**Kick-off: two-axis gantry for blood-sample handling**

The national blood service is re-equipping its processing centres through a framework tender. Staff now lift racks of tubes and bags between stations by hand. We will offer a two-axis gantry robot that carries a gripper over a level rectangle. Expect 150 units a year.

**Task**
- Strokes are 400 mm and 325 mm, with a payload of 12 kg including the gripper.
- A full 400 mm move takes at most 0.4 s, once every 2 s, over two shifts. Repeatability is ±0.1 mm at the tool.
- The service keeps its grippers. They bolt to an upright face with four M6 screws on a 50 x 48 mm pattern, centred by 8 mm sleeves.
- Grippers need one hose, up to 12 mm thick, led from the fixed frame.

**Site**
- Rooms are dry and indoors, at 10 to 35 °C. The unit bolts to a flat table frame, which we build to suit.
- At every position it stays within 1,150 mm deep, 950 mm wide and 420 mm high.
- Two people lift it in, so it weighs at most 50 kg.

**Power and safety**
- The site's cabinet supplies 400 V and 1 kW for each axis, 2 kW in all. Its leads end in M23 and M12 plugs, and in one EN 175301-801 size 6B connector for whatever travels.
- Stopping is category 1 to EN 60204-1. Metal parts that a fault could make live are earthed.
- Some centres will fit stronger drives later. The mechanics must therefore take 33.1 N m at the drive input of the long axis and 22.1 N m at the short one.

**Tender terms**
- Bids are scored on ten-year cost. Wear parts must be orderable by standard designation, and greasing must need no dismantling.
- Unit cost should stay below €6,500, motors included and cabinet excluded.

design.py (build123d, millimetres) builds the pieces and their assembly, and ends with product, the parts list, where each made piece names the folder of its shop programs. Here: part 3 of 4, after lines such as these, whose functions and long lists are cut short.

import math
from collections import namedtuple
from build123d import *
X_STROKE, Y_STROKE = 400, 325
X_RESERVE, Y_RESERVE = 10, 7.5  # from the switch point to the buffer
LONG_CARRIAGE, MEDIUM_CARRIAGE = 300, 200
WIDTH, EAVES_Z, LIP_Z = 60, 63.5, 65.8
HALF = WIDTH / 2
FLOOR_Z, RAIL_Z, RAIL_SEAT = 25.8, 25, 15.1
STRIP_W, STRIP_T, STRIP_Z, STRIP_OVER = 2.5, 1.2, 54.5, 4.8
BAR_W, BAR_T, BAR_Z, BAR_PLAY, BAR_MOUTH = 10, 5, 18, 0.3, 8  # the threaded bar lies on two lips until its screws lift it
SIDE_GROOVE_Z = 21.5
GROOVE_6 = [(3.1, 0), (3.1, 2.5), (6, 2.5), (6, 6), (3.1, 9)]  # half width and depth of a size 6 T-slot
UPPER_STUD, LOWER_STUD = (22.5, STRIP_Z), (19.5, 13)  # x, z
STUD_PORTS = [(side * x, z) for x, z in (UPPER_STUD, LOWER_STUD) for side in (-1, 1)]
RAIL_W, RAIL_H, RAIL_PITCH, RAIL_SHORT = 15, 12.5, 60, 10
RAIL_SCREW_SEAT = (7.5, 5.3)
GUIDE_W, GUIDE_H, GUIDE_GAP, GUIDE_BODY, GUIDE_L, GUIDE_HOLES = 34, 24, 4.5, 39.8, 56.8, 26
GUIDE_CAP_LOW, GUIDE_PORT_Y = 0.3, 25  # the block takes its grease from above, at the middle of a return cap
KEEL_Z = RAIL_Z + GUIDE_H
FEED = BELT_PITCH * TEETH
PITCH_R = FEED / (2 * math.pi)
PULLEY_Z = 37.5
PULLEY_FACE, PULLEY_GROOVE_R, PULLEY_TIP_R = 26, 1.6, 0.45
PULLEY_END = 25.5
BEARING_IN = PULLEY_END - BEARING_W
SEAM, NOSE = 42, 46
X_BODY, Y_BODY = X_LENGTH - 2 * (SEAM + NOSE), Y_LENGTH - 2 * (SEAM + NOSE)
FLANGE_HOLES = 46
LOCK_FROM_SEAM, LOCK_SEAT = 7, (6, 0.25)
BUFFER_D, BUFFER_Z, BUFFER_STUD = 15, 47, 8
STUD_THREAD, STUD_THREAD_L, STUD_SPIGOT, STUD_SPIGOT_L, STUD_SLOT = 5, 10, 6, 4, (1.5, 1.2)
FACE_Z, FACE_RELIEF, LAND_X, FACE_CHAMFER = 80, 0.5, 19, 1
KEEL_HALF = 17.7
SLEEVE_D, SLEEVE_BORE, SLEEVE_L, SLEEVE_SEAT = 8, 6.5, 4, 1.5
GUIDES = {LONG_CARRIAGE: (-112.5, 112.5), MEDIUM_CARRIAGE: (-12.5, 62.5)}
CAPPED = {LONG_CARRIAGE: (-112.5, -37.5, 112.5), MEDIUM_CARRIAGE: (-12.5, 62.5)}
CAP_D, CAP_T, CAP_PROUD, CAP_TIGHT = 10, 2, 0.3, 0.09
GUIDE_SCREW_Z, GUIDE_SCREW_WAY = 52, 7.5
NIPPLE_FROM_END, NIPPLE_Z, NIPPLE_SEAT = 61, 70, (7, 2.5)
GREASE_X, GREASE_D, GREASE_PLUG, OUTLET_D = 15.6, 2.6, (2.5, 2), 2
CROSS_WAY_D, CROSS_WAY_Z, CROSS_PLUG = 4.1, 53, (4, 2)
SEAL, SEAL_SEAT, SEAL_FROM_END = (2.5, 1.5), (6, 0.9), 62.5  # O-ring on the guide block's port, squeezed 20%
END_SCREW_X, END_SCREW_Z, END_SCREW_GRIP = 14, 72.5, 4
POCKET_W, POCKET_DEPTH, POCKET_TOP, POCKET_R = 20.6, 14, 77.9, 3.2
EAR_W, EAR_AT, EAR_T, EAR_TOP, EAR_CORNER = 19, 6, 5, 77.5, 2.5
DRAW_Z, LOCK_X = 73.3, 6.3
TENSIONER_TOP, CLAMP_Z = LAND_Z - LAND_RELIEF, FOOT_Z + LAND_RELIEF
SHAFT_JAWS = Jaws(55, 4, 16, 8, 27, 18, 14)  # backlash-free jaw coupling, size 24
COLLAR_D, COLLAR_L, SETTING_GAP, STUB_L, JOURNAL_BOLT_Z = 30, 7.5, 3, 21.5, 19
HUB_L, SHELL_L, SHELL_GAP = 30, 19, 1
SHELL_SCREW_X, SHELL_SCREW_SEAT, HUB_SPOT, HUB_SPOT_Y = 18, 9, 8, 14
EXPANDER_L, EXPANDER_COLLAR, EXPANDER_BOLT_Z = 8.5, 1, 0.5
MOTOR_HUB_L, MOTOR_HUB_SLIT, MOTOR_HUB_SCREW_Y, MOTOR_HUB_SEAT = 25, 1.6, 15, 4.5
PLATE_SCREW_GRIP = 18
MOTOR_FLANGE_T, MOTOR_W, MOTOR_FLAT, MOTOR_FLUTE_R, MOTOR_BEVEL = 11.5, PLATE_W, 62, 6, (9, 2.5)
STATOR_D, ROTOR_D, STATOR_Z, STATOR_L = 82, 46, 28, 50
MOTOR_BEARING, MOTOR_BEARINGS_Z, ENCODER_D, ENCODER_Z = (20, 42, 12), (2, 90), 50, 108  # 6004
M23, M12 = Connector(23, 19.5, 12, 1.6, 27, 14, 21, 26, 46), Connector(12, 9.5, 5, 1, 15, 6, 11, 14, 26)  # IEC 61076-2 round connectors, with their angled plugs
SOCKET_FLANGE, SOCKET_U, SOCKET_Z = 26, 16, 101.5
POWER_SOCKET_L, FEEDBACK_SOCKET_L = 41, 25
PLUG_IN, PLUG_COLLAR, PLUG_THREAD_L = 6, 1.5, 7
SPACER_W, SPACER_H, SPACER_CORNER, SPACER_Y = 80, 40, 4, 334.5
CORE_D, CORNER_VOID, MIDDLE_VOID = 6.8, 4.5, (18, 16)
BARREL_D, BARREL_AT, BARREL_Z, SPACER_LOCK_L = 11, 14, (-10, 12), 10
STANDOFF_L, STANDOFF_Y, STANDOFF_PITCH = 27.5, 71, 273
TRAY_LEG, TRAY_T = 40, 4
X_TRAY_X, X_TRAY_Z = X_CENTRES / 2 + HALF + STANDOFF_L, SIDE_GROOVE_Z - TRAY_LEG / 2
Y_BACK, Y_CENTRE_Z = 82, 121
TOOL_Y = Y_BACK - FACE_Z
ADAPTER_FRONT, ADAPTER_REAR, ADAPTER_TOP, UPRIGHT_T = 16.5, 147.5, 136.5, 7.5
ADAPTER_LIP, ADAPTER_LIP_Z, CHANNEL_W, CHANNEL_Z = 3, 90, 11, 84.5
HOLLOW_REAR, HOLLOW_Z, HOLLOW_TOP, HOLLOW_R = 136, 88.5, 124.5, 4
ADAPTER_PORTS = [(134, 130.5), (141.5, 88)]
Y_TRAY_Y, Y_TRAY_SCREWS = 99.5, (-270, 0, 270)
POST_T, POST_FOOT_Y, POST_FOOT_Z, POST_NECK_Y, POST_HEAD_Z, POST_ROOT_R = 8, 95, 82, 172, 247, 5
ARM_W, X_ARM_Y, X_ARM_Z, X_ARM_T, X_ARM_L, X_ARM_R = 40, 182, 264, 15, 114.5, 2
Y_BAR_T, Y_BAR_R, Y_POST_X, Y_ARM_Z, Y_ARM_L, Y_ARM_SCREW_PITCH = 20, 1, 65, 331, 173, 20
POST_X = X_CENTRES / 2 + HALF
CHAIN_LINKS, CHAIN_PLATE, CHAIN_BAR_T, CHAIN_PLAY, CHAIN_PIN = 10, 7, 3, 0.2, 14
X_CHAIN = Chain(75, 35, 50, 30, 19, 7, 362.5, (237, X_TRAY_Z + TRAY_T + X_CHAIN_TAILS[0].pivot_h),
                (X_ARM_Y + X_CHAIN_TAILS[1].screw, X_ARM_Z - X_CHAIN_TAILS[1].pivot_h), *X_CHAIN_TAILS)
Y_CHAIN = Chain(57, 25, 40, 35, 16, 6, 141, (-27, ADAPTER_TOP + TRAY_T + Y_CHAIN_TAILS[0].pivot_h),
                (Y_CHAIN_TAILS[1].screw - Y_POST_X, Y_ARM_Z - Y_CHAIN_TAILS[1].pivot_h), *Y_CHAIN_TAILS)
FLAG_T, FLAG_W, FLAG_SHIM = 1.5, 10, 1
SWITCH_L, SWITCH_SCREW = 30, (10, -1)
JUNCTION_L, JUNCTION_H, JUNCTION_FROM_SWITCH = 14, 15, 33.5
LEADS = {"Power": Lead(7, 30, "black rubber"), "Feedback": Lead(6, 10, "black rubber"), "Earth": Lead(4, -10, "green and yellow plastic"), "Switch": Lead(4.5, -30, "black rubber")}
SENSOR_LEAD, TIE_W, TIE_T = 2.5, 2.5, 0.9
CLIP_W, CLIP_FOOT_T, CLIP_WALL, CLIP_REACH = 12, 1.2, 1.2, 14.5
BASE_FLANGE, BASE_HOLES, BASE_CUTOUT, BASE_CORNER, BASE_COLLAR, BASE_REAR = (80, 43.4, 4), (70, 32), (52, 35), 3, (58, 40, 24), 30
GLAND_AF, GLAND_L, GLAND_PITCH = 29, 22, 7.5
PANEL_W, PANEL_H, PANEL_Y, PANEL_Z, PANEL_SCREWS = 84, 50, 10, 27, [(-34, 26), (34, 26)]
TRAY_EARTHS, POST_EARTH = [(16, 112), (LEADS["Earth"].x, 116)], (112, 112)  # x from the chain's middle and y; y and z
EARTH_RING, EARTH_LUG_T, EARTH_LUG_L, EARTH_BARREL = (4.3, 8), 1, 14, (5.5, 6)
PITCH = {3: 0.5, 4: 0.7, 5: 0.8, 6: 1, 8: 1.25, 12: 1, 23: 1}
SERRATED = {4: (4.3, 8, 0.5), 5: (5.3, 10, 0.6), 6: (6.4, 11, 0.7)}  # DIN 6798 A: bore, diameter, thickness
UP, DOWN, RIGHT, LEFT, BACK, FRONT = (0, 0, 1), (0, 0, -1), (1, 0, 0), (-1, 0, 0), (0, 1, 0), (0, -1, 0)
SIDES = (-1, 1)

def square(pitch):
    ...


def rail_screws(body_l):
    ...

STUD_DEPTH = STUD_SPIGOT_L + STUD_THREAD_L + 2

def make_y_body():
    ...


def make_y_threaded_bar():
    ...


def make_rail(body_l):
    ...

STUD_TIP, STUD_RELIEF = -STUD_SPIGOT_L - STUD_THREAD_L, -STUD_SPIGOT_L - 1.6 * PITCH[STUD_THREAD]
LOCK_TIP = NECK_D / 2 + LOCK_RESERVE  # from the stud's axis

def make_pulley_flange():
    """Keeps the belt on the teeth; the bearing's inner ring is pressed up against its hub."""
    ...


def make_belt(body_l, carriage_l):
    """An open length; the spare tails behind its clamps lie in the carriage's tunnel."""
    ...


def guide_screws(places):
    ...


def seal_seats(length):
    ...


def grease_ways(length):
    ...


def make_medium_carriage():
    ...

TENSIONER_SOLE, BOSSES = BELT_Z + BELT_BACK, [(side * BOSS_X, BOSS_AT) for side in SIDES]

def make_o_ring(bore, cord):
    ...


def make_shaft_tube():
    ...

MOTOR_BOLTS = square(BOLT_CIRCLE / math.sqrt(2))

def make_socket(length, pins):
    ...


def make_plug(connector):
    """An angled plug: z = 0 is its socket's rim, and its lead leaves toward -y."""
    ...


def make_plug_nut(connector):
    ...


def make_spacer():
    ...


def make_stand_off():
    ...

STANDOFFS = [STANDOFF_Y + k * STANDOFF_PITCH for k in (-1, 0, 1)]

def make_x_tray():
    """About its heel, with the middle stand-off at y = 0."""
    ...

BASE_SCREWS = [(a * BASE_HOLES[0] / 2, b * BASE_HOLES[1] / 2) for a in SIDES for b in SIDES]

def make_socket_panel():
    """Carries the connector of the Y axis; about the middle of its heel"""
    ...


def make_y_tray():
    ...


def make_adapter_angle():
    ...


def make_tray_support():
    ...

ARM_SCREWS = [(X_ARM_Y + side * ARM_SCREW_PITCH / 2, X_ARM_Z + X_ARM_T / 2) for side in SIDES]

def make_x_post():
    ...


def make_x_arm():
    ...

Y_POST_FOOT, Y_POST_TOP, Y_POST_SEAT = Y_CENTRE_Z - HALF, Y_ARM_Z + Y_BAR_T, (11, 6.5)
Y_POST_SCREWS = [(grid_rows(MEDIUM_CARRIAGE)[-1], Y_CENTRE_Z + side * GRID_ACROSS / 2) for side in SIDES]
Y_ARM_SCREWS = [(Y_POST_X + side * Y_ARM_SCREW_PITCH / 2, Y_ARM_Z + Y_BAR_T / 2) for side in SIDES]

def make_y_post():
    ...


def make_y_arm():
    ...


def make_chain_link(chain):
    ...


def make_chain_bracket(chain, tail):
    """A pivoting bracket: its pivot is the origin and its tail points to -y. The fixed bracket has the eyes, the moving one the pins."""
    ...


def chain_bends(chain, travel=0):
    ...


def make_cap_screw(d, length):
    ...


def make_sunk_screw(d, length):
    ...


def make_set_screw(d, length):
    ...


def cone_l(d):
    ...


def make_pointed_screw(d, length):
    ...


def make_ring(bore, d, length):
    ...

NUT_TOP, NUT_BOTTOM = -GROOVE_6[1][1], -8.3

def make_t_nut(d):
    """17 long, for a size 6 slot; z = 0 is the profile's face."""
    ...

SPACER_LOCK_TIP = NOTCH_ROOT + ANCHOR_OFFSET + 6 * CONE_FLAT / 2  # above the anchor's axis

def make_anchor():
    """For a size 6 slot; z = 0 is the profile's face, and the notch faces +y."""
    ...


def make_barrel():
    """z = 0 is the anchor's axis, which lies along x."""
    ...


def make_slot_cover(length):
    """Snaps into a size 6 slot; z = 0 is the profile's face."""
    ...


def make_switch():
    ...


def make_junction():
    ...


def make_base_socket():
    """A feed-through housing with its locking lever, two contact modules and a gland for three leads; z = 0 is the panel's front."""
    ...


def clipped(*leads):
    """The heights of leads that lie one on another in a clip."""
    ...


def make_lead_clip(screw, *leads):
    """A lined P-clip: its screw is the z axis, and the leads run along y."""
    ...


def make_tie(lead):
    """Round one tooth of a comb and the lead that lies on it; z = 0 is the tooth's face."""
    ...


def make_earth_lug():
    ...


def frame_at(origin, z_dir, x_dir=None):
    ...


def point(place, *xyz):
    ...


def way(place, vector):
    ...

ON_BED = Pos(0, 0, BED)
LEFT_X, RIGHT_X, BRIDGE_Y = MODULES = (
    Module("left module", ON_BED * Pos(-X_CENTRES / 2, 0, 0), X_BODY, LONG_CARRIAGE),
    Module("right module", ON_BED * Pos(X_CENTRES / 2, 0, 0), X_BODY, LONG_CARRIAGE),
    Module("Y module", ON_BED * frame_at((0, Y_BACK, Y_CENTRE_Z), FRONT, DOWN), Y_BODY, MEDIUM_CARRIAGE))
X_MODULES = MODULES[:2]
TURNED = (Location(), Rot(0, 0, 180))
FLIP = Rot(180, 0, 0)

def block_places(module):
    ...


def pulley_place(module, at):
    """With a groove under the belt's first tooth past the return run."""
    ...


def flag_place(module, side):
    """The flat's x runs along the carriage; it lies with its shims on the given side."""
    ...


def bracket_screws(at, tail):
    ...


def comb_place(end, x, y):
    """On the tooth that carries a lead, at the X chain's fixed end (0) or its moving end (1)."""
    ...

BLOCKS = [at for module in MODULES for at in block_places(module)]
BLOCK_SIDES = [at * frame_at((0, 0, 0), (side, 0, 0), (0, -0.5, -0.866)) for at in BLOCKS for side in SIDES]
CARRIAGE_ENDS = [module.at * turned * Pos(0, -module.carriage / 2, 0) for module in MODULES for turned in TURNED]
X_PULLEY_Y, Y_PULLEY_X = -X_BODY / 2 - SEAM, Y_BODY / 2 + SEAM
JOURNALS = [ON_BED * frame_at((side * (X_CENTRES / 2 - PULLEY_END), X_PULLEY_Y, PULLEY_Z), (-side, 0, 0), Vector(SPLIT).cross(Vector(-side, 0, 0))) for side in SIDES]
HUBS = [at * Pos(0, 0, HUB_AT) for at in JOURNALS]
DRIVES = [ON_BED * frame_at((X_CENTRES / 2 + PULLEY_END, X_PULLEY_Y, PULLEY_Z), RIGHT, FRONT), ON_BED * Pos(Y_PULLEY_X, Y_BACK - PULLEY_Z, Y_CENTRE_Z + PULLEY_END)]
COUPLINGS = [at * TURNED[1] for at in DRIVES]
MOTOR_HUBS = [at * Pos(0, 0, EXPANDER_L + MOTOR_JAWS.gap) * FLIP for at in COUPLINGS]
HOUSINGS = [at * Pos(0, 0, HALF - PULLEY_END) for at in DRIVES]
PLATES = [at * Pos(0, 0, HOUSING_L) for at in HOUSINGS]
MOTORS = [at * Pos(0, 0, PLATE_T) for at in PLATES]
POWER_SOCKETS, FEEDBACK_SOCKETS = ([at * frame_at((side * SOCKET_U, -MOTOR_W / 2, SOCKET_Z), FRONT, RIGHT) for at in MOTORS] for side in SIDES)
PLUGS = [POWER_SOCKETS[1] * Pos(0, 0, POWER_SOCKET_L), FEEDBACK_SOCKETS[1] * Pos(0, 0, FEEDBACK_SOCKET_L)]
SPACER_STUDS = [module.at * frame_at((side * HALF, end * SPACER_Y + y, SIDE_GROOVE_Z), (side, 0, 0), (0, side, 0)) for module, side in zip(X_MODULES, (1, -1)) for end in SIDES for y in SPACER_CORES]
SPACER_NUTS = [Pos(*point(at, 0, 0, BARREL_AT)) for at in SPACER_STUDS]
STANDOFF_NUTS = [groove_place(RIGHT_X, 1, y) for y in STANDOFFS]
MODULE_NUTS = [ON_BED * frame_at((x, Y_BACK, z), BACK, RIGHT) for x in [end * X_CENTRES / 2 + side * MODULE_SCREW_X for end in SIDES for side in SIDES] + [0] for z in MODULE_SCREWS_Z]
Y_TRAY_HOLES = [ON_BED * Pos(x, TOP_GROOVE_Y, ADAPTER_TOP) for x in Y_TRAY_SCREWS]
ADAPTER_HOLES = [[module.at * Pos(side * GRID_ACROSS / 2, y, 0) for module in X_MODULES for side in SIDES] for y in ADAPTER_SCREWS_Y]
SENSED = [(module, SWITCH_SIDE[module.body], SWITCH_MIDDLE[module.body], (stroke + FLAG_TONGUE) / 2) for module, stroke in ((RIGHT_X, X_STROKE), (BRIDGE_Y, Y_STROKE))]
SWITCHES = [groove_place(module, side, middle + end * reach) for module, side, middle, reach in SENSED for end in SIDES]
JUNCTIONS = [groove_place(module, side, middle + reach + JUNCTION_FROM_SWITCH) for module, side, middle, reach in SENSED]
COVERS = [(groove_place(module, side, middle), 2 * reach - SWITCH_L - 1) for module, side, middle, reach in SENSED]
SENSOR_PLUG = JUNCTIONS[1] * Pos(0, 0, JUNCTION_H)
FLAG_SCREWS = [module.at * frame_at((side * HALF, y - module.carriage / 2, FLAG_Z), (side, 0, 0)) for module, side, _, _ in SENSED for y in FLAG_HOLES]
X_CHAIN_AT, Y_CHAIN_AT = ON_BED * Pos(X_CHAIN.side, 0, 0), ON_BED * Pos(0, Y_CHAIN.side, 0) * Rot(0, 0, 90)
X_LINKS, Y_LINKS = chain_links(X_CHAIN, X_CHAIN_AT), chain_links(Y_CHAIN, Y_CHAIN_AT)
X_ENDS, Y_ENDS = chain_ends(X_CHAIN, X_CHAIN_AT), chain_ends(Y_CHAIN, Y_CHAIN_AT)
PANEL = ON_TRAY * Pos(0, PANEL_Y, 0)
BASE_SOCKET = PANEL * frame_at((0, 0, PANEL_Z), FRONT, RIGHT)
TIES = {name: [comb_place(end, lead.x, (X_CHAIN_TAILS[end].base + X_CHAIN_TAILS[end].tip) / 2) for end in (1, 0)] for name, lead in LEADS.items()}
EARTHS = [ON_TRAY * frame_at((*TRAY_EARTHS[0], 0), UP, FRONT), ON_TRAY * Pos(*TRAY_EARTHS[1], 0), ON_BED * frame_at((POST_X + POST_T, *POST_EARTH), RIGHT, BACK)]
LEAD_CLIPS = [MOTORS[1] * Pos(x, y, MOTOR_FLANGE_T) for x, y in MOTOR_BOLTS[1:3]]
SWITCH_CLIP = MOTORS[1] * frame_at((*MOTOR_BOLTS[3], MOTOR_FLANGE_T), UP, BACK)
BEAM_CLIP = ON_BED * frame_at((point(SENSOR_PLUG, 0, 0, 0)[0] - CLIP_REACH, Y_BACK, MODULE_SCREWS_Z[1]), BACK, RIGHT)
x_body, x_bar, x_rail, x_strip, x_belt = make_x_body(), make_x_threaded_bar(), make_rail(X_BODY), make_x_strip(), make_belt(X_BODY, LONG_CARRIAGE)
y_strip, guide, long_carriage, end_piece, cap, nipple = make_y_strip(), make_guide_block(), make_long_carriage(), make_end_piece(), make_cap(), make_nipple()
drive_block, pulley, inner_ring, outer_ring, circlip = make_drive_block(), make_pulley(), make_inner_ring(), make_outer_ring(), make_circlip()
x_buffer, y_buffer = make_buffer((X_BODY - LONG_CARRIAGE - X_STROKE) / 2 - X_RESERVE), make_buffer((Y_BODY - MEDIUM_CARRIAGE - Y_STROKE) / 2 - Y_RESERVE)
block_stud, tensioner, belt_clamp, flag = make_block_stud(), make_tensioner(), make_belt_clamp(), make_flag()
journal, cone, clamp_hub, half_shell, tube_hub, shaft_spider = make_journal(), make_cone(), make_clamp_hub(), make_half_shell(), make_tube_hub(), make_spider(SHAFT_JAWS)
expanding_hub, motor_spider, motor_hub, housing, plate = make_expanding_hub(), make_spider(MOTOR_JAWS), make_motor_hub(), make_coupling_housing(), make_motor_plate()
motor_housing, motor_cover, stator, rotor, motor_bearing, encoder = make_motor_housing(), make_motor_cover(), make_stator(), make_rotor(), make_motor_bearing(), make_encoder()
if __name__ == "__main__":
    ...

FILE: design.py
    power_socket, feedback_socket, plug, switch, junction = make_socket(POWER_SOCKET_L, 6), make_socket(FEEDBACK_SOCKET_L, 12), make_plug(M23), make_switch(), make_junction()
    spacer, stand_off, adapter, x_link, y_link = make_spacer(), make_stand_off(), make_adapter_angle(), make_chain_link(X_CHAIN), make_chain_link(Y_CHAIN)
    nut_m5, nut_m6, sleeve, shim = make_t_nut(5), make_t_nut(6), make_ring(SLEEVE_BORE, SLEEVE_D - 0.01, SLEEVE_L), make_ring(3.1, 6, FLAG_SHIM)
    pulley_flange, grease_plug, cross_plug, o_ring, plug_nut = make_pulley_flange(), make_ring(0, *GREASE_PLUG), make_ring(0, *CROSS_PLUG), make_o_ring(*SEAL), make_plug_nut(M23)
    anchor, barrel, earth_lug = make_anchor(), make_barrel(), make_earth_lug()
    lead_clip, tie = make_lead_clip(8, LEADS["Power"].d, LEADS["Feedback"].d), {name: make_tie(lead.d) for name, lead in LEADS.items()}
    screw = {size: make_cap_screw(*size) for size in [(3, 8), (3, 10), (4, 6), (4, 8), (4, 14), (5, 8), (5, 16), (5, 20), (5, 50), (6, 16), (6, 20), (6, 25), (8, 20), (8, 25), (8, 40)]}
    sunk = {size: make_sunk_screw(*size) for size in [(3, 6), (4, 10), (4, 12), (5, 12), (6, 40)]}
    grub, pointed = make_set_screw(3, 8), {size: make_pointed_screw(*size) for size in [(4, 5), (4, 10), (6, SPACER_LOCK_L)]}
    washer, washer_t = {d: make_ring(*size) for d, size in SERRATED.items()}, {d: size[2] for d, size in SERRATED.items()}
    lock_y = SEAM - LOCK_FROM_SEAM

    assembly = Compound(children=[
        *[m.at * x_body for m in X_MODULES],  # X body
        BRIDGE_Y.at * make_y_body(),  # Y body-1
        *[m.at * Pos(0, 0, BAR_Z) * x_bar for m in X_MODULES],  # X threaded bar
        BRIDGE_Y.at * Pos(0, 0, BAR_Z) * make_y_threaded_bar(),  # Y threaded bar-1
        *[m.at * Pos(0, 0, RAIL_Z) * x_rail for m in X_MODULES],  # X rail
        BRIDGE_Y.at * Pos(0, 0, RAIL_Z) * make_rail(Y_BODY),  # Y rail-1
        *[m.at * Pos(0, y, RAIL_Z + RAIL_H - RAIL_SCREW_SEAT[1]) * screw[4, 14] for m in MODULES for y in rail_screws(m.body)],  # Rail screw
        *[m.at * Pos(0, y, RAIL_Z) * TURNED[y < SEAL_FROM_END - m.carriage / 2] * guide for m in MODULES for y in GUIDES[m.carriage]],  # Guide block
        *[m.at * frame_at((side * HALF, 0, STRIP_Z), (side, 0, 0), UP) * x_strip for m in X_MODULES for side in SIDES],  # X strip
        *[BRIDGE_Y.at * frame_at((side * HALF, 0, STRIP_Z), (side, 0, 0), UP) * y_strip for side in SIDES],  # Y strip
        *[m.at * long_carriage for m in X_MODULES],  # Long carriage
        BRIDGE_Y.at * make_medium_carriage(),  # Medium carriage-1
        *[m.at * Pos(x, y, GUIDE_SCREW_Z) * screw[4, 8] for m in MODULES for x, y in guide_screws(GUIDES[m.carriage])],  # Guide screw
        *[m.at * Pos(x, y, FACE_Z - FACE_RELIEF + CAP_PROUD - CAP_T) * cap for m in MODULES for x, y in guide_screws(CAPPED[m.carriage])],  # Cap
        *[at * frame_at((side * (HALF - NIPPLE_SEAT[1]), NIPPLE_FROM_END, NIPPLE_Z), (side, 0, 0)) * nipple for at in CARRIAGE_ENDS for side in SIDES],  # Grease nipple
        *[m.at * Pos(side * GREASE_X, y, KEEL_Z) * grease_plug for m in MODULES for y in grease_ways(m.carriage) for side in SIDES],  # Grease plug
        *[m.at * frame_at((-KEEL_HALF, y, CROSS_WAY_Z), RIGHT) * cross_plug for m in MODULES for y in grease_ways(m.carriage)],  # Cross way plug
        *[m.at * Pos(0, y, KEEL_Z + (SEAL_SEAT[1] - GUIDE_CAP_LOW) / 2) * o_ring for m in MODULES for y in seal_seats(m.carriage)],  # Grease seal
        *[at * tensioner for at in CARRIAGE_ENDS],  # Tensioner
        *[at * belt_clamp for at in CARRIAGE_ENDS],  # Belt clamp
        *[at * Pos(x, y, TENSIONER_TOP) * sunk[3, 6] for at in CARRIAGE_ENDS for x, y in BOSSES],  # Clamp screw
        *[at * frame_at((0, EAR_AT, DRAW_Z), FRONT) * screw[5, 20] for at in CARRIAGE_ENDS],  # Draw screw
        *[at * frame_at((side * LOCK_X, POCKET_DEPTH - 8, DRAW_Z), FRONT) * grub for at in CARRIAGE_ENDS for side in SIDES],  # Tensioner lock
        *[at * end_piece for at in CARRIAGE_ENDS],  # End piece
        *[at * frame_at((side * END_SCREW_X, -END_SCREW_GRIP, END_SCREW_Z), FRONT) * screw[3, 10] for at in CARRIAGE_ENDS for side in SIDES],  # End screw
        *[at * drive_block for at in BLOCKS],  # Drive block
        *[pulley_place(m, at) * pulley for m in MODULES for at in block_places(m)],  # Pulley
        *[at * Pos(0, 0, PULLEY_FACE / 2) * pulley_flange for at in BLOCK_SIDES],  # Pulley flange
        *[at * Pos(0, 0, BEARING_IN) * inner_ring for at in BLOCK_SIDES],  # Inner ring
        *[at * Pos(0, 0, BEARING_IN) * outer_ring for at in BLOCK_SIDES],  # Outer ring
        *[at * Pos(0, 0, PULLEY_END) * circlip for at in BLOCK_SIDES],  # Circlip

        *[at * frame_at((0, SEAM, BUFFER_Z - PULLEY_Z), BACK) * x_buffer for at in BLOCKS[:4]],  # X buffer
        *[at * frame_at((0, SEAM, BUFFER_Z - PULLEY_Z), BACK) * y_buffer for at in BLOCKS[4:]],  # Y buffer
        *[at * frame_at((x, SEAM, z - PULLEY_Z), FRONT) * block_stud for at in BLOCKS for x, z in STUD_PORTS],  # Block stud
        *[at * frame_at((side * (UPPER_STUD[0] + LOCK_TIP + 5), lock_y, UPPER_STUD[1] - PULLEY_Z), (side, 0, 0)) * pointed[4, 5] for at in BLOCKS for side in SIDES],  # Upper lock
        *[at * frame_at((side * LOWER_STUD[0], lock_y, LOWER_STUD[1] - LOCK_TIP - 10 - PULLEY_Z), DOWN) * pointed[4, 10] for at in BLOCKS for side in SIDES],  # Lower lock
        *[m.at * Pos(0, 0, PULLEY_Z) * x_belt for m in X_MODULES],  # X belt
        BRIDGE_Y.at * Pos(0, 0, PULLEY_Z) * make_belt(Y_BODY, MEDIUM_CARRIAGE),  # Y belt-1
        *[ON_BED * Pos(0, end * SPACER_Y, SIDE_GROOVE_Z) * spacer for end in SIDES],  # Spacer
        *[at * anchor for at in SPACER_STUDS],  # Spacer stud
        *[at * nut_m6 for at in STANDOFF_NUTS],  # T-nut M6
        *[at * barrel for at in SPACER_NUTS],  # Spacer nut
        *[at * Pos(0, 0, SPACER_LOCK_TIP + SPACER_LOCK_L) * pointed[6, SPACER_LOCK_L] for at in SPACER_NUTS],  # Spacer lock
        *[at * journal for at in JOURNALS],  # Journal
        *[at * cone for at in JOURNALS + DRIVES],  # Cone
        *[at * Pos(0, 0, JOURNAL_BOLT_Z) * screw[8, 40] for at in JOURNALS],  # Journal bolt
        *[at * clamp_hub for at in HUBS],  # Clamp hub
        *[at * half_shell for at in HUBS],  # Half shell
        *[at * frame_at((side * SHELL_SCREW_X, -SHELL_SCREW_SEAT, SHELL_L / 2), FRONT) * screw[6, 20] for at in HUBS for side in SIDES],  # Shell screw
        *[at * Pos(0, 0, HUB_L) * shaft_spider for at in HUBS],  # Shaft spider
        *[at * Pos(0, 0, HUB_L + SHAFT_JAWS.gap) * FLIP * tube_hub for at in HUBS],  # Tube hub
        ON_BED * frame_at((0, X_PULLEY_Y, PULLEY_Z), RIGHT) * make_shaft_tube(),  # Shaft tube-1
        *[at * expanding_hub for at in COUPLINGS],  # Expanding hub
        *[at * Pos(0, 0, EXPANDER_BOLT_Z) * screw[8, 20] for at in DRIVES],  # Hub bolt
        *[at * Pos(0, 0, EXPANDER_L) * motor_spider for at in COUPLINGS],  # Motor spider
        *[at * motor_hub for at in MOTOR_HUBS],  # Motor hub
        *[at * frame_at((MOTOR_HUB_SEAT, MOTOR_HUB_SCREW_Y, -MOTOR_HUB_L / 2), RIGHT) * screw[5, 16] for at in MOTOR_HUBS],  # Motor hub screw
        *[at * housing for at in HOUSINGS],  # Coupling housing
        *[at * plate for at in PLATES],  # Motor plate
        *[at * Pos(x, y, PLATE_SCREW_GRIP) * screw[5, 50] for at in PLATES for x, y in square(FLANGE_HOLES)],  # Plate screw
        *[at * motor_housing for at in MOTORS],  # Motor housing
        *[at * motor_cover for at in MOTORS],  # Motor cover
        *[at * stator for at in MOTORS],  # Motor stator
        *[at * rotor for at in MOTORS],  # Motor rotor
        *[at * Pos(0, 0, z) * motor_bearing for at in MOTORS for z in MOTOR_BEARINGS_Z],  # Motor bearing
        *[at * encoder for at in MOTORS],  # Motor encoder
        *[at * power_socket for at in POWER_SOCKETS],  # Power socket
        *[at * feedback_socket for at in FEEDBACK_SOCKETS],  # Feedback socket
        *[MOTORS[0] * Pos(x, y, MOTOR_FLANGE_T) * screw[8, 25] for x, y in MOTOR_BOLTS],  # Motor screw
        *[MOTORS[1] * Pos(x, y, MOTOR_FLANGE_T + CLIP_FOOT_T * (k > 0)) * screw[8, 25] for k, (x, y) in enumerate(MOTOR_BOLTS)],  # Motor screw
        *[at * plug for at in PLUGS],  # Motor plug
        *[at * plug_nut for at in PLUGS],  # Plug nut
        *[m.at * adapter for m in X_MODULES],  # Adapter angle
        *[at * Pos(0, 0, FACE_Z - SLEEVE_SEAT) * sleeve for at in ADAPTER_HOLES[1]],  # Sleeve
        *[ON_BED * frame_at((x, TOOL_Y + SLEEVE_SEAT, z), FRONT) * sleeve for x, z in Y_POST_SCREWS],  # Sleeve
        *[at * Pos(0, 0, CHANNEL_Z) * screw[6, 16] for at in ADAPTER_HOLES[0]],  # Front adapter screw
        *[at * Pos(0, 0, HOLLOW_Z) * screw[6, 20] for at in ADAPTER_HOLES[1]],  # Rear adapter screw
        ON_BED * make_tray_support(),  # Tray support-1
        *[at * nut_m5 for at in MODULE_NUTS + Y_TRAY_HOLES[::2] + [BEAM_CLIP]],  # T-nut M5
        *[at * Pos(0, 0, UPRIGHT_T + washer_t[5] * (k % 2 == 0)) * screw[5, 16] for k, at in enumerate(MODULE_NUTS)],  # Module screw
        ON_BED * Pos(0, Y_TRAY_Y, ADAPTER_TOP) * make_y_tray(),  # Y tray-1
        *[at * Pos(0, 0, TRAY_T) * sunk[5, 12] for at in Y_TRAY_HOLES],  # Y tray screw
        *[ON_BED * Pos(POST_X, y, SIDE_GROOVE_Z) * stand_off for y in STANDOFFS],  # Stand-off
        ON_BED * Pos(X_TRAY_X, STANDOFF_Y, X_TRAY_Z) * make_x_tray(),  # X tray-1
        *[at * Pos(0, 0, STANDOFF_L + TRAY_T) * sunk[6, 40] for at in STANDOFF_NUTS],  # X tray screw
        ON_BED * Plane.YZ.offset(POST_X).location * make_x_post(),  # X post-1
        *[ON_BED * frame_at((POST_X + POST_T, y, z), RIGHT) * washer[6] for y, z in ADAPTER_PORTS],  # X post washer
        *[ON_BED * frame_at((POST_X + POST_T + washer_t[6], y, z), RIGHT) * screw[6, 20] for y, z in ADAPTER_PORTS],  # X post screw
        ON_BED * Pos(POST_X + POST_T, X_ARM_Y, X_ARM_Z + X_ARM_T / 2) * make_x_arm(),  # X arm-1
        *[ON_BED * frame_at((POST_X, y, z), LEFT) * washer[5] for y, z in ARM_SCREWS],  # Washer
        *[at * Pos(0, 0, UPRIGHT_T) * washer[5] for at in MODULE_NUTS[::2]],  # Washer
        *[ON_BED * frame_at((POST_X - washer_t[5], y, z), LEFT) * screw[5, 20] for y, z in ARM_SCREWS],  # X arm screw
        ON_BED * Pos(Y_POST_X, TOOL_Y, Y_POST_FOOT) * make_y_post(),  # Y post-1
        ON_BED * Pos(Y_POST_X, TOOL_Y, Y_ARM_Z) * make_y_arm(),  # Y arm-1
        *[ON_BED * frame_at((x, TOOL_Y - Y_BAR_T + Y_POST_SEAT[1], z), FRONT) * screw[6, 25] for x, z in Y_POST_SCREWS + Y_ARM_SCREWS],  # Y post screw
        *[at * x_link for at in X_LINKS],  # X chain link
        *[at * y_link for at in Y_LINKS],  # Y chain link
        X_ENDS[0] * make_chain_bracket(X_CHAIN, X_CHAIN.fixed_tail),  # X fixed bracket-1
        X_ENDS[1] * make_chain_bracket(X_CHAIN, X_CHAIN.moving_tail),  # X moving bracket-1
        Y_ENDS[0] * make_chain_bracket(Y_CHAIN, Y_CHAIN.fixed_tail),  # Y fixed bracket-1
        Y_ENDS[1] * make_chain_bracket(Y_CHAIN, Y_CHAIN.moving_tail),  # Y moving bracket-1
        *[at * sunk[4, 10] for at in bracket_screws(X_ENDS[0], X_CHAIN.fixed_tail) + bracket_screws(Y_ENDS[0], Y_CHAIN.fixed_tail)],  # Fixed bracket screw
        *[at * sunk[4, 12] for at in bracket_screws(X_ENDS[1], X_CHAIN.moving_tail) + bracket_screws(Y_ENDS[1], Y_CHAIN.moving_tail)],  # Moving bracket screw
        *[at * switch for at in SWITCHES],  # Limit switch
        *[at * junction for at in JUNCTIONS],  # Switch junction
        *[at * Pos(*SWITCH_SCREW, 8 - GROOVE_6[-1][1]) * grub for at in SWITCHES + JUNCTIONS],  # Switch lock
        COVERS[0][0] * make_slot_cover(COVERS[0][1]),  # X slot cover-1
        COVERS[1][0] * make_slot_cover(COVERS[1][1]),  # Y slot cover-1
        SENSOR_PLUG * make_plug(M12),  # Sensor plug-1
        SENSOR_PLUG * make_plug_nut(M12),  # Sensor plug nut-1
        *[flag_place(m, side) * flag for m, side, _, _ in SENSED],  # Flag
        *[at * shim for at in FLAG_SCREWS],  # Flag shim
        *[at * Pos(0, 0, FLAG_SHIM + FLAG_T) * screw[3, 8] for at in FLAG_SCREWS],  # Flag screw
        PANEL * make_socket_panel(),  # Socket panel-1
        *[PANEL * Pos(x, y, TRAY_T) * screw[4, 8] for x, y in PANEL_SCREWS],  # Socket screw
        BASE_SOCKET * make_base_socket(),  # Base socket-1
        *[BASE_SOCKET * Pos(x, y, BASE_FLANGE[2]) * screw[4, 8] for x, y in BASE_SCREWS],  # Socket screw
        *[at * tie["Power"] for at in TIES["Power"]],  # Power tie
        *[at * tie["Feedback"] for at in TIES["Feedback"]],  # Feedback tie
        *[at * tie["Earth"] for at in TIES["Earth"]],  # Earth tie
        *[at * tie["Switch"] for at in TIES["Switch"]],  # Switch tie
        *[at * lead_clip for at in LEAD_CLIPS],  # Lead clip
        SWITCH_CLIP * make_lead_clip(8, LEADS["Switch"].d),  # Switch clip-1
        BEAM_CLIP * make_lead_clip(5, LEADS["Switch"].d),  # Beam clip-1
        BEAM_CLIP * Pos(0, 0, CLIP_FOOT_T) * screw[5, 8],  # Clip screw-1
        *[at * Pos(0, 0, z) * washer[4] for at in EARTHS for z in (0, washer_t[4] + EARTH_LUG_T)],  # Earth washer
        *[at * Pos(0, 0, washer_t[4]) * earth_lug for at in EARTHS],  # Earth lug
        *[at * Pos(0, 0, 2 * washer_t[4] + EARTH_LUG_T) * screw[4, 6] for at in EARTHS],  # Earth screw
    ])

    # ============================================================ pieces
    def made(material, finish):
        return {"material": material, "finish": finish}

    def bought(name, finish, material=None, grams=None, **more):
        return {"bought": name, "finish": finish, **({"material": material, "grams": grams} if material else {}), **more}

    def thread(male, d, start, end):
        return {"male": male, "d": d, "pitch": PITCH[d], "from": list(start), "to": list(end)}

    PROFILE, BAR, STRONG = (made(f"aluminium {alloy}-T6", "anodised aluminium") for alloy in (6063, 6061, 7075))
    FREE_CUTTING, SHAFT_STEEL = made("free-cutting steel 11SMnPb30", "zinc steel"), made("steel C45", "blackened steel")
    GREEN, BLACK, MOTOR_BLACK = "#62c80a plastic", "black plastic", "black paint"
    GUIDE, BEARING = "profile rail guide size 15, caged-ball blocks QEH15CA", "ball bearing 61907-2RS 35 x 55 x 10"
    MOTOR = "AC servo motor 400 V 1 kW, 4.77 Nm at 2000 rpm, flange FF115, 23-bit encoder, with PTC thermal protector"
    X_CARRIER, Y_CARRIER = "energy chain 75 x 35 R100", "energy chain 57 x 25 R75"
    PLUG, SMALL_PLUG = "keyed angled M23 plug with coupling nut and cable gland", "angled M12 plug, A-coded, with coupling nut"
    BELT = "toothed belt HTD 5M, 25 wide, polyurethane on steel cords"
    MADE = {
        "X body": PROFILE, "Y body": PROFILE, "Long carriage": PROFILE, "Medium carriage": PROFILE, "Spacer": PROFILE, "Stand-off": PROFILE, "X tray": PROFILE, "Y tray": PROFILE,
        "Adapter angle": PROFILE, "Socket panel": PROFILE, "Shaft tube": BAR, "Drive block": BAR, "Pulley": made("aluminium 6061-T6", "dark grey anodised aluminium"), "Pulley flange": BAR, "End piece": BAR, "Coupling housing": BAR,
        "Motor plate": made("aluminium 6061-T6", "#7e8387 anodised"), "Tray support": BAR, "X post": BAR, "X arm": BAR, "Y post": BAR, "Y arm": BAR,
        "Tensioner": STRONG, "Belt clamp": STRONG, "Clamp hub": STRONG, "Half shell": STRONG, "Tube hub": STRONG, "Motor hub": STRONG,
        "Journal": SHAFT_STEEL, "Expanding hub": SHAFT_STEEL, "Cone": SHAFT_STEEL, "Block stud": FREE_CUTTING,
        "X threaded bar": made("mild steel S235", "zinc steel"), "Y threaded bar": made("mild steel S235", "zinc steel"), "Flag": made("steel DC01", "zinc steel"),
        "X strip": made("PVC", GREEN), "Y strip": made("PVC", GREEN)}
    PLANNED = {
        "Block stud": [thread(True, STUD_THREAD, (0, 0, -STUD_SPIGOT_L), (0, 0, STUD_TIP))],
        **{name: [thread(False, STUD_THREAD, (x, end * (length / 2 - STUD_SPIGOT_L), z), (x, end * (length / 2 - STUD_DEPTH), z)) for x, z in STUD_PORTS for end in SIDES]
           for name, length in (("X body", X_BODY), ("Y body", Y_BODY))}}
    STANDARD = {
        "Rail screw": "ISO4762 M4x14", "Guide screw": "ISO4762 M4x8", "Clamp screw": "ISO10642 M3x6", "Draw screw": "ISO4762 M5x20", "Tensioner lock": "ISO4026 M3x8",
        "Journal bolt": "ISO4762 M8x40", "Hub bolt": "ISO4762 M8x20", "Shell screw": "ISO4762 M6x20",
        "Plate screw": "ISO4762 M5x50", "Front adapter screw": "ISO4762 M6x16", "Rear adapter screw": "ISO4762 M6x20", "Module screw": "ISO4762 M5x16",
        "Y tray screw": "ISO10642 M5x12", "X tray screw": "ISO10642 M6x40", "X post screw": "ISO4762 M6x20", "X arm screw": "ISO4762 M5x20", "Y post screw": "ISO4762 M6x25",
        "Switch lock": "ISO4026 M3x8", "Flag screw": "ISO4762 M3x8", "Earth screw": "ISO4762 M4x6", "Socket screw": "ISO4762 M4x8", "Clip screw": "ISO4762 M5x8"}
    BLACKENED = {"End screw": "ISO4762 M3x10", "Motor screw": "ISO4762 M8x25", "Fixed bracket screw": "ISO10642 M4x10", "Moving bracket screw": "ISO10642 M4x12"}
    slot_thread = [thread(False, 3, (*SWITCH_SCREW, 0), (*SWITCH_SCREW, -5.5))]
    junction_threads = slot_thread + [thread(True, M12.d, (0, 0, JUNCTION_H), (0, 0, JUNCTION_H - PLUG_THREAD_L - 2))]
    buffer_stud = [thread(True, 4, (0, 0, 0), (0, 0, -BUFFER_STUD))]
    pieces = {
        **{name: {"folder": name.lower().replace(" ", "_").replace("-", "_"), **what, **({"threads": PLANNED[name]} if name in PLANNED else {})} for name, what in MADE.items()},
        **{name: bought(size, "zinc steel") for name, size in STANDARD.items()},
        **{name: bought(size, "blackened steel") for name, size in BLACKENED.items()},
        "X rail": bought(GUIDE, "steel", "bearing steel 100Cr6", 925), "Y rail": bought(GUIDE, "steel", "bearing steel 100Cr6", 705),
        "Guide block": bought(GUIDE, "steel", "bearing steel 100Cr6", 150, threads=[thread(False, 4, (x, y, GUIDE_H), (x, y, GUIDE_H - 6)) for x, y in square(GUIDE_HOLES)]),
        "Inner ring": bought(BEARING, "steel", "bearing steel 100Cr6", 27), "Outer ring": bought(BEARING, "blackened steel", "bearing steel 100Cr6", 48),
        "Circlip": bought("circlip DIN 472 55 x 2", "blackened steel", "spring steel", 9, flexible=True),
        "X belt": bought(BELT, "#3c3c3e rubber", "TPU", 215), "Y belt": bought(BELT, "#3c3c3e rubber", "TPU", 175),
        "X buffer": bought("cellular polyurethane buffer 15 x 15 with M4 stud", "black rubber", "TPU", 4, threads=buffer_stud),
        "Y buffer": bought("cellular polyurethane buffer 15 x 17.5 with M4 stud", "black rubber", "TPU", 4, threads=buffer_stud),
        "Cap": bought("ribbed cover cap 10", "#c4c6c8 plastic", "PA6", 0.2),
        "Grease plug": bought("plain steel plug 2.5 x 2", "steel", "steel", 0.1), "Cross way plug": bought("plain steel plug 4 x 2", "steel", "steel", 0.2),
        "Grease seal": bought("ORING 2.5x1.5", "black rubber", "rubber NBR", 0.02),
        "Grease nipple": bought("funnel grease nipple DIN 3405 M4", "zinc steel", "steel", 0.8, threads=[thread(True, 4, (0, 0, 0), (0, 0, -5))]),
        **{f"T-nut M{d}": bought(f"T-nut for slot 6, 17 long, M{d}, with contact teeth", "zinc steel", "steel", 6, threads=[thread(False, d, (0, 0, NUT_TOP), (0, 0, NUT_BOTTOM))]) for d in (5, 6)},
        "Spacer stud": bought("profile connector's T-head anchor for slot 6, with contact teeth", "zinc steel", "steel", 9),
        "Spacer nut": bought("profile connector's barrel nut 11 x 22, M6", "zinc steel", "steel", 11, threads=[thread(False, 6, (0, 0, BARREL_Z[1]), (0, 0, CORE_D / 2))]),
        **{name: bought(f"set screw with cone point, DIN 914 M{d} x {length}", finish, "steel", grams, threads=[thread(True, d, (0, 0, 0), (0, 0, cone_l(d) - length))])
           for name, d, length, finish, grams in (("Spacer lock", 6, SPACER_LOCK_L, "zinc steel", 1.6), ("Upper lock", 4, 5, "blackened steel", 0.3), ("Lower lock", 4, 10, "zinc steel", 0.8))},
        "Motor hub screw": bought("socket head cap screw, ISO 4762 M5 x 16, class 12.9, unplated", "blackened steel", "steel", 4.3, threads=[thread(True, 5, (0, 0, 0), (0, 0, -16))]),
        "Sleeve": bought("centring sleeve 8 h6 x 6.5 x 4", "steel", "steel", 0.5), "Flag shim": bought("shim washer DIN 988 3 x 6 x 1", "steel", "steel", 0.2),
        "Shaft spider": bought("backlash-free coupling spider size 24, 64 Shore D", GREEN, "TPU", 18), "Motor spider": bought("backlash-free coupling spider size 19, 64 Shore D", GREEN, "TPU", 8),
        "Motor housing": bought(MOTOR, MOTOR_BLACK, "aluminium A380", 1350), "Motor cover": bought(MOTOR, MOTOR_BLACK, "aluminium A380", 185),
        "Motor stator": bought(MOTOR, "copper", "electrical steel M270-35A", 1500), "Motor rotor": bought(MOTOR, "steel", "steel C45", 900),
        "Motor bearing": bought(MOTOR, "steel", "bearing steel 100Cr6", 69), "Motor encoder": bought(MOTOR, "green plastic", "FR4", 15),
        **{name: bought(MOTOR, "nickel", "zinc", grams, threads=[thread(True, M23.d, (0, 0, length), (0, 0, length - PLUG_THREAD_L - 2))])
           for name, grams, length in (("Power socket", 60, POWER_SOCKET_L), ("Feedback socket", 40, FEEDBACK_SOCKET_L))},
        "Motor plug": bought(PLUG, "nickel", "zinc", 85), "Plug nut": bought(PLUG, "nickel", "zinc", 25, threads=[thread(False, M23.d, (0, 0, 0), (0, 0, -PLUG_THREAD_L))]),
        "Sensor plug": bought(SMALL_PLUG, BLACK, "PA6", 6), "Sensor plug nut": bought(SMALL_PLUG, "nickel", "zinc", 6, threads=[thread(False, M12.d, (0, 0, 0), (0, 0, -PLUG_THREAD_L))]),
        **{f"{name} tie": bought("cable tie 2.5 x 100", BLACK, "PA6", 0.2) for name in LEADS},
        "Lead clip": bought("lined P-clip for two leads, 12 wide, M8", "zinc steel", "steel", 4), "Switch clip": bought("lined P-clip 4.5, 12 wide, M8", "zinc steel", "steel", 3),
        "Beam clip": bought("lined P-clip 4.5, 12 wide, M5", "zinc steel", "steel", 3),
        **{f"{axis} slot cover": bought(f"snap-in cover strip for slot 6, {length:g} long", "#c4c6c8 plastic", "PP", round(length / 110)) for axis, (_, length) in zip("XY", COVERS)},
        "X chain link": bought(X_CARRIER, BLACK, "PA6-GF30", 50), "X fixed bracket": bought(X_CARRIER, BLACK, "PA6-GF30", 50), "X moving bracket": bought(X_CARRIER, BLACK, "PA6-GF30", 52),
        "Y chain link": bought(Y_CARRIER, BLACK, "PA6-GF30", 30), "Y fixed bracket": bought(Y_CARRIER, BLACK, "PA6-GF30", 35), "Y moving bracket": bought(Y_CARRIER, BLACK, "PA6-GF30", 38),
        "Limit switch": bought("inductive proximity switch for a T-slot, range 2 mm, 24 V 0.3 W, PNP normally closed", BLACK, "PBT-GF30", 4, threads=slot_thread),
        "Switch junction": bought("two-way sensor junction with M12 plug, 24 V", BLACK, "PBT-GF30", 6, threads=junction_threads),
        **{name: bought(f"serrated washer DIN 6798 A {SERRATED[d][0]}", "zinc steel", "spring steel", grams) for name, d, grams in (("Earth washer", 4, 0.14), ("Washer", 5, 0.27), ("X post washer", 6, 0.35))},
        "Earth lug": bought("ring terminal DIN 46234 4-6", "zinc steel", "copper", 1),
        "Base socket": bought("heavy-duty connector size 6B, EN 175301-801: feed-through housing with locking lever and three-lead gland, power module 500 V 16 A, screened signal module, leading earth",
                              "#8a8d8f paint", "aluminium A380", 210)}

    # ============================================================ bodies
    def some(piece, each, *lots):
        """The copies of a piece in the given lots of so many each."""
        return [f"{piece}-{lot * each + k + 1}" for lot in lots for k in range(each)]

    def kit(counts, *lots):
        return [copy for piece, each in counts.items() for copy in some(piece, each, *lots)]

    def of_module(m, piece, each=1):
        """The copies of a piece that comes in an X and a Y length."""
        return some(f"X {piece}", each, m) if m < 2 else some(f"Y {piece}", each, 0)

    def run_of(piece, counts, m):
        return [f"{piece}-{sum(counts[:m]) + k + 1}" for k in range(counts[m])]

    RAIL_SCREWS, CAPS = [len(rail_screws(m.body)) for m in MODULES], [4 * len(CAPPED[m.carriage]) for m in MODULES]
    CARRIAGES = ["Long carriage-1", "Long carriage-2", "Medium carriage-1"]
    CARRIAGE_KIT = {"Guide block": 2, "Guide screw": 8, "Grease nipple": 4, "Grease plug": 4, "Cross way plug": 2, "Grease seal": 2, "Tensioner": 2, "Belt clamp": 2, "Clamp screw": 4, "Draw screw": 2,
                    "Tensioner lock": 4, "End piece": 2, "End screw": 4}
    BLOCK_KIT = {"Drive block": 1, "Outer ring": 2, "Circlip": 2, "Block stud": 4, "Upper lock": 2, "Lower lock": 2}
    PULLEY_KIT = {"Pulley": 1, "Pulley flange": 2, "Inner ring": 2}
    SHAFT_KIT = {"Journal": 1, "Cone": 1, "Journal bolt": 1, "Clamp hub": 1, "Half shell": 1, "Shell screw": 2, "Shaft spider": 1, "Tube hub": 1}
    COUPLING_KIT = {"Expanding hub": 1, "Hub bolt": 1, "Motor spider": 1, "Motor hub": 1, "Motor hub screw": 1, "Motor rotor": 1}
    MOTOR_KIT = {"Motor housing": 1, "Motor cover": 1, "Motor stator": 1, "Motor bearing": 2, "Motor encoder": 1, "Power socket": 1, "Feedback socket": 1}
    MOUNT_KIT = {"Coupling housing": 1, "Motor plate": 1, "Plate screw": 4, "Motor screw": 4}
    FLAG_KIT = {"Flag": 1, "Flag shim": 2, "Flag screw": 2}
    BRIDGE_KIT = {"Adapter angle": 2, "Sleeve": 4, "Front adapter screw": 4, "Rear adapter screw": 4, "Tray support": 1, "T-nut M5": 13, "Module screw": 10, "Y tray": 1, "Y tray screw": 3,
                  "X post": 1, "X post screw": 2, "X post washer": 2, "X arm": 1, "Washer": 7, "X arm screw": 2, "X moving bracket": 1, "Moving bracket screw": 2, "Y fixed bracket": 1, "Motor plug": 2, "Plug nut": 2,
                  "Y body": 1, "Y threaded bar": 1, "Y rail": 1, "Y strip": 2, "Y buffer": 2, "Y belt": 1, "Y slot cover": 1, "Sensor plug": 1, "Sensor plug nut": 1,
                  "Lead clip": 2, "Switch clip": 1, "Beam clip": 1, "Clip screw": 1, **{f"{name} tie": 1 for name in LEADS}}
    EARTH_KIT = {"Earth washer": 2, "Earth lug": 1, "Earth screw": 1}
    SWITCH_LOCKS = [["Switch lock-1", "Switch lock-2", "Switch lock-5"], ["Switch lock-3", "Switch lock-4", "Switch lock-6"]]

    def carriage_copies(m):
        return [CARRIAGES[m]] + kit(CARRIAGE_KIT, m) + run_of("Cap", CAPS, m)

    bodies = {
        "frame": [],
        "bridge": carriage_copies(0) + carriage_copies(1) + kit(FLAG_KIT, 0) + kit(BRIDGE_KIT, 0) + run_of("Rail screw", RAIL_SCREWS, 2) + kit(BLOCK_KIT, 4, 5) + kit(MOTOR_KIT, 1) + kit(MOUNT_KIT, 1)
        + kit({"Limit switch": 2, "Switch junction": 1, "Fixed bracket screw": 2}, 1) + SWITCH_LOCKS[1] + kit(EARTH_KIT, 2),
        "head": carriage_copies(2) + kit(FLAG_KIT, 1) + kit({"Y post": 1, "Y arm": 1, "Y post screw": 4, "Y moving bracket": 1}, 0) + some("Moving bracket screw", 2, 1) + some("Sleeve", 2, 2),
        "shaft": kit(PULLEY_KIT, 0, 2) + kit(SHAFT_KIT, 0, 1) + ["Shaft tube-1", "Cone-3"] + kit(COUPLING_KIT, 0),
        "left idler": kit(PULLEY_KIT, 1), "right idler": kit(PULLEY_KIT, 3), "y idler": kit(PULLEY_KIT, 4),
        "y pulley": kit(PULLEY_KIT, 5) + ["Cone-4"] + kit(COUPLING_KIT, 1),
        **{f"{axis} link {k}": [f"{axis.upper()} chain link-{k}"] for axis in "xy" for k in range(1, CHAIN_LINKS + 1)}}

    # Every screw and stud goes in with medium-strength threadlocker, but for the earth screws.
    joins = [
        *[[ring_copy, f"Pulley-{k + 1}", "press"] for k in range(6) for ring_copy in some("Inner ring", 2, k)],
        *[[clip, f"Drive block-{k + 1}", "snap"] for k in range(6) for clip in some("Circlip", 2, k)],
        *[[copy, CARRIAGES[m], "press"] for m in range(3) for copy in run_of("Cap", CAPS, m)],
        *[[copy, CARRIAGES[m], "glue"] for m in range(3) for copy in kit({"Grease plug": 4, "Cross way plug": 2}, m)],
        ["X slot cover-1", "X body-2", "snap"], ["Y slot cover-1", "Y body-1", "snap"],
        *[[f"Tube hub-{k}", "Shaft tube-1", "press"] for k in (1, 2)],
        *[[f"Motor hub-{k}", f"Motor rotor-{k}", "clamp"] for k in (1, 2)],
        *[[f"Half shell-{k}", f"Journal-{k}", "clamp"] for k in (1, 2)],
        ["Journal-1", "Pulley-1", "clamp"], ["Journal-2", "Pulley-3", "clamp"], ["Expanding hub-1", "Pulley-3", "clamp"], ["Expanding hub-2", "Pulley-6", "clamp"],
        *[[f"{name} tie-{k}", f"X {end} bracket-1", "tie"] for name in LEADS for k, end in ((1, "moving"), (2, "fixed"))]]

    # ============================================================ motion
    X_END, Y_END = X_STROKE / 2 + X_RESERVE, Y_STROKE / 2 + Y_RESERVE
    CHAINS = {"x": (X_CHAIN, X_CHAIN_AT, X_LINKS, "frame", "bridge"), "y": (Y_CHAIN, Y_CHAIN_AT, Y_LINKS, "bridge", "head")}

    def pulley_joint(name, on, k, axis):
        return {"name": name, "type": "hinge", "on": on, "moves": name, "at": point(BLOCKS[k], 0, 0, 0), "axis": list(axis)}

    joints = [
        {"name": "x", "type": "slide", "on": "frame", "moves": "bridge", "at": point(RIGHT_X.at, 0, 0, RAIL_Z + RAIL_H / 2), "axis": list(BACK), "range": [-X_END, X_END]},
        {"name": "y", "type": "slide", "on": "bridge", "moves": "head", "at": point(BRIDGE_Y.at, 0, 0, RAIL_Z + RAIL_H / 2), "axis": list(RIGHT), "range": [-Y_END, Y_END]},
        pulley_joint("shaft", "frame", 2, LEFT), pulley_joint("left idler", "frame", 1, LEFT), pulley_joint("right idler", "frame", 3, LEFT),
        pulley_joint("y pulley", "bridge", 5, UP), pulley_joint("y idler", "bridge", 4, UP),
        *[{"name": f"{axis} link {k + 1}", "type": "hinge", "on": f"{axis} link {k}" if k else fixed, "moves": f"{axis} link {k + 1}", "at": point(links[k], 0, 0, 0), "axis": way(at, RIGHT),
           "range": [-round(bend, 3), chain.stop - round(bend, 3)], "limp": True}
          for axis, (chain, at, links, fixed, _) in CHAINS.items() for k, bend in enumerate(chain_bends(chain))]]
    loops = [{"between": [f"{axis} link {CHAIN_LINKS}", moving], "at": point(at, 0, *chain.moving), "axis": way(at, RIGHT)} for axis, (chain, at, _, _, moving) in CHAINS.items()]
    couples = [
        *[{"follows": follows, "drive": axis, "ratio": 360 / FEED, "between": [f"Pulley-{k}", clamp], "belt": of_module(m, "belt")[0]}
          for follows, axis, m, k in (("shaft", "x", 1, 3), ("shaft", "x", 0, 1), ("y pulley", "y", 2, 6)) for clamp in some("Belt clamp", 2, m)],
        {"follows": "left idler", "drive": "shaft", "between": ["Pulley-2", "Pulley-1"], "belt": "X belt-1"},
        {"follows": "right idler", "drive": "shaft", "between": ["Pulley-4", "Pulley-3"], "belt": "X belt-2"},
        {"follows": "y idler", "drive": "y pulley", "between": ["Pulley-5", "Pulley-6"], "belt": "Y belt-1"}]

    stops = [{"joint": "x", "at": -X_END, "between": ["Long carriage-2", "X buffer-3"]}, {"joint": "x", "at": X_END, "between": ["Long carriage-2", "X buffer-4"]},
             {"joint": "y", "at": -Y_END, "between": ["Medium carriage-1", "Y buffer-1"]}, {"joint": "y", "at": Y_END, "between": ["Medium carriage-1", "Y buffer-2"]}]
    MOTOR_NM, MOTOR_PEAK_NM, TOP_SPEED, BELT_EFFICIENCY = 4.77, 14.3, 5000, 0.97
    drives = [{"joint": axis, "by": [f"Motor stator-{k}", f"Motor rotor-{k}"], "rated": int(MOTOR_NM * 1000 / PITCH_R * BELT_EFFICIENCY), "peak": int(MOTOR_PEAK_NM * 1000 / PITCH_R * BELT_EFFICIENCY),
               "speed": TOP_SPEED, "brake": False} for k, axis in ((1, "x"), (2, "y"))]

    REST = {axis: chain_bends(chain) for axis, (chain, *_) in CHAINS.items()}

    def rolled(axis, travel):
        chain = CHAINS[axis][0]
        bends = chain_bends(chain, travel if axis == "x" else -travel)
        free = [min(range(1, CHAIN_LINKS), key=lambda k: abs(sum(bends[:k + 1]) - heading)) for heading in (75, 135)]
        return {axis: travel, **{f"{axis} link {k + 1}": round(bend - rest, 3) for k, (bend, rest) in enumerate(zip(bends, REST[axis])) if k not in free}}

    def stroke(start, end, steps=8, seconds=1.3):
        return [{"move": {**rolled("x", round(start[0] + (end[0] - start[0]) * k / steps, 2)), **rolled("y", round(start[1] + (end[1] - start[1]) * k / steps, 2))}, "seconds": seconds / steps, "steady": True}
                for k in range(1, steps + 1)]

    PICK_AND_PLACE = [(x * X_STROKE / 2, y * Y_STROKE / 2) for x, y in ((0, 0), (-1, -1), (-1, 1), (1, -1), (1, 1), (0, 0))]
    show = [step for start, end in zip(PICK_AND_PLACE, PICK_AND_PLACE[1:]) for step in stroke(start, end)]

    # ============================================================ leads
    # The drives, their circuit breakers, their safety relay and the fused 24 V supply stand in the user's cabinet.
    # On a fault or loss of power the drives short the windings. Neither axis has a holding brake, as both are level.
    # 400 V three-phase, 2.6 A rated, 7.8 A peak: X drive -> the X motor's own power socket -> its stator and, by the earth core, its housing; Y drive -> base socket -> lead 4 x 0.75 mm2 with earth -> Y motor's power socket.
    # 5 V, 0.2 A from each drive: X encoder at the X motor's own feedback socket; Y encoder -> feedback lead -> base socket.
    # 24 V, 0.1 A: both X switches -> the X junction's M12; both Y switches -> Y junction -> sensor plug -> switch lead -> base socket; each to a limit input of its drive.
    # Protective earth: the user's conductor -> first earth screw on the X tray; second earth screw -> 4 mm2 lead in the X chain -> earth screw on the X post.
    # From the tray, masked countersinks and toothed T-nuts and anchors bond the frame; from the post, serrated washers and bare threads bond the arm, the adapters and the Y body.
    # Every lead is tied to the combs at both ends of the X chain, and clipped on the bridge. The Y chain is kept free for the tool's lines.
    def on_bridge(x, y, z, *heading):
        return ["bridge", point(ON_BED, x, y, z), list(heading)]

    def via(body, at, spot, heading):
        return [body, point(at, *spot), way(at, heading)]

    def through_x_chain(lead):
        fixed, moving, lying = X_CHAIN.fixed_tail, X_CHAIN.moving_tail, (0, 0, lead.d / 2)
        return [*[via("frame", comb_place(0, lead.x, y), lying, BACK) for y in (fixed.tip, fixed.base)],
                *[via(f"x link {k + 1}", at, (lead.x, X_CHAIN.pitch / 2, 0), BACK) for k, at in enumerate(X_LINKS)],
                *[via("bridge", comb_place(1, lead.x, y), lying, FRONT) for y in (moving.base - 6, moving.tip)]]

    def through_clip(at, z, heading=FRONT):
        return [via("bridge", at, (CLIP_REACH, end * heading[1] * CLIP_W / 2, z), heading) for end in SIDES]

    def from_base(name):
        place = ("Switch", "Feedback", "Power").index(name) - 1
        return [via("frame", BASE_SOCKET, (place * GLAND_PITCH, 0, -BASE_REAR - GLAND_L), DOWN), *through_x_chain(LEADS[name])]

    def into_plug(at, connector):
        return via("bridge", at, (0, -connector.outlet, connector.elbow), BACK)

    def to_motor(k, name, round_corner):
        z = clipped(LEADS["Power"].d, LEADS["Feedback"].d)[k]
        return [*from_base(name), *through_clip(LEAD_CLIPS[1], z), *through_clip(LEAD_CLIPS[0], z), via("bridge", LEAD_CLIPS[0], (*round_corner, z), (-0.7, -0.7, 0)), into_plug(PLUGS[k], M23)]

    barrel_end, switch_z = (0, EARTH_LUG_L, washer_t[4] + EARTH_BARREL[0] / 2), clipped(LEADS["Switch"].d)[0]
    beam_x, plug_y, plug_z = point(ON_BED.inverse() * SENSOR_PLUG, 0, -M12.outlet, M12.elbow)
    routes = {
        "Power": to_motor(0, "Power", (-6, -56)), "Feedback": to_motor(1, "Feedback", (4, -40)),
        "Earth": [via("frame", EARTHS[1], barrel_end, BACK), *through_x_chain(LEADS["Earth"]), on_bridge(X_CHAIN.side + LEADS["Earth"].x - 6, POST_EARTH[0] - 2, 225, -0.4, 0, -1),
                  via("bridge", EARTHS[2], barrel_end, FRONT)],
        "Switch": [*from_base("Switch"), *through_clip(SWITCH_CLIP, switch_z, BACK), on_bridge(beam_x + 20, Y_BACK + 9, 205, -1, -0.2, -1), *through_clip(BEAM_CLIP, switch_z, BACK),
                   on_bridge(beam_x, plug_y + 16, plug_z + 16, *DOWN), into_plug(SENSOR_PLUG, M12)]}
    cables = [
        *[{"d": lead.d, "finish": lead.finish, "through": routes[name]} for name, lead in LEADS.items()],
        *[{"d": SENSOR_LEAD, "finish": "black rubber", "through": [[body, point(at, *spot), way(at, RIGHT)] for at, spot in route]}
          for body, far, near, junction_at in (("frame", *SWITCHES[:2], JUNCTIONS[0]), ("bridge", *SWITCHES[2:], JUNCTIONS[1]))
          for route in ([(far, (SWITCH_L / 2, 0, -4)), (near, (-2 * SWITCH_L, 0, -5)), (near, (-SWITCH_L, 2.2, -7)), (near, (SWITCH_L / 2, 2.2, -7)), (junction_at, (-JUNCTION_L / 2, 2.2, -6.6))],
                        [(near, (SWITCH_L / 2, -1.5, -3.5)), (junction_at, (-JUNCTION_L / 2, -1.5, -3.5))])],
        *[{"d": d, "finish": finish, "through": [[body, point(at, *spot), way(at, heading)] for spot, heading in route]}
          for body, at in zip(("frame", "bridge"), MOTORS)
          for d, finish, route in (
              (4, "black rubber", [((-SOCKET_U, -MOTOR_W / 2, SOCKET_Z), BACK), ((-SOCKET_U, -32, STATOR_Z + STATOR_L + 10), DOWN)]),
              (2, "green and yellow plastic", [((-SOCKET_U, -MOTOR_W / 2, SOCKET_Z + 3.5), BACK), ((-SOCKET_U, -38, ENCODER_Z + 4), UP)]),
              (3, "black rubber", [((SOCKET_U, -MOTOR_W / 2, SOCKET_Z), BACK), ((SOCKET_U, -math.sqrt(ENCODER_D ** 2 / 4 - SOCKET_U ** 2), ENCODER_Z), BACK)]))]]

    # ============================================================ order of assembly
    def put(copies, heading=None, travel=0, at=Location()):
        return {"put": [copies] if isinstance(copies, str) else copies, **({"from": way(at, heading), "travel": travel} if heading else {})}

    def either_side(copies, travel, at):
        return [put(copies[k::2], (side, 0, 0), travel, at) for k, side in enumerate(SIDES)]

    def block_steps(k):
        at, m = BLOCKS[k], k // 2
        rings = list(zip(some("Inner ring", 2, k), some("Outer ring", 2, k)))
        return [
            put(some("Block stud", 4, k), FRONT, 18, at),
            {"group": f"block {k + 1}", "steps": [
                put(f"Drive block-{k + 1}"), put(f"Circlip-{2 * k + 1}", LEFT, 10, at),
                {"group": f"pulley {k + 1}", "steps": [put(f"Pulley-{k + 1}"), *either_side(some("Pulley flange", 2, k), 15, at), *[put(list(pair), (side, 0, 0), 15, at) for pair, side in zip(rings, SIDES)]]},
                put(f"@pulley {k + 1}", RIGHT, WIDTH, at), put(f"Circlip-{2 * k + 2}", RIGHT, 10, at), put(of_module(m, "buffer", 2)[k % 2], BACK, 12, at)]},
            put(f"@block {k + 1}", FRONT, 25, at), *either_side(some("Upper lock", 2, k), 10, at), put(some("Lower lock", 2, k), DOWN, 15, at)]
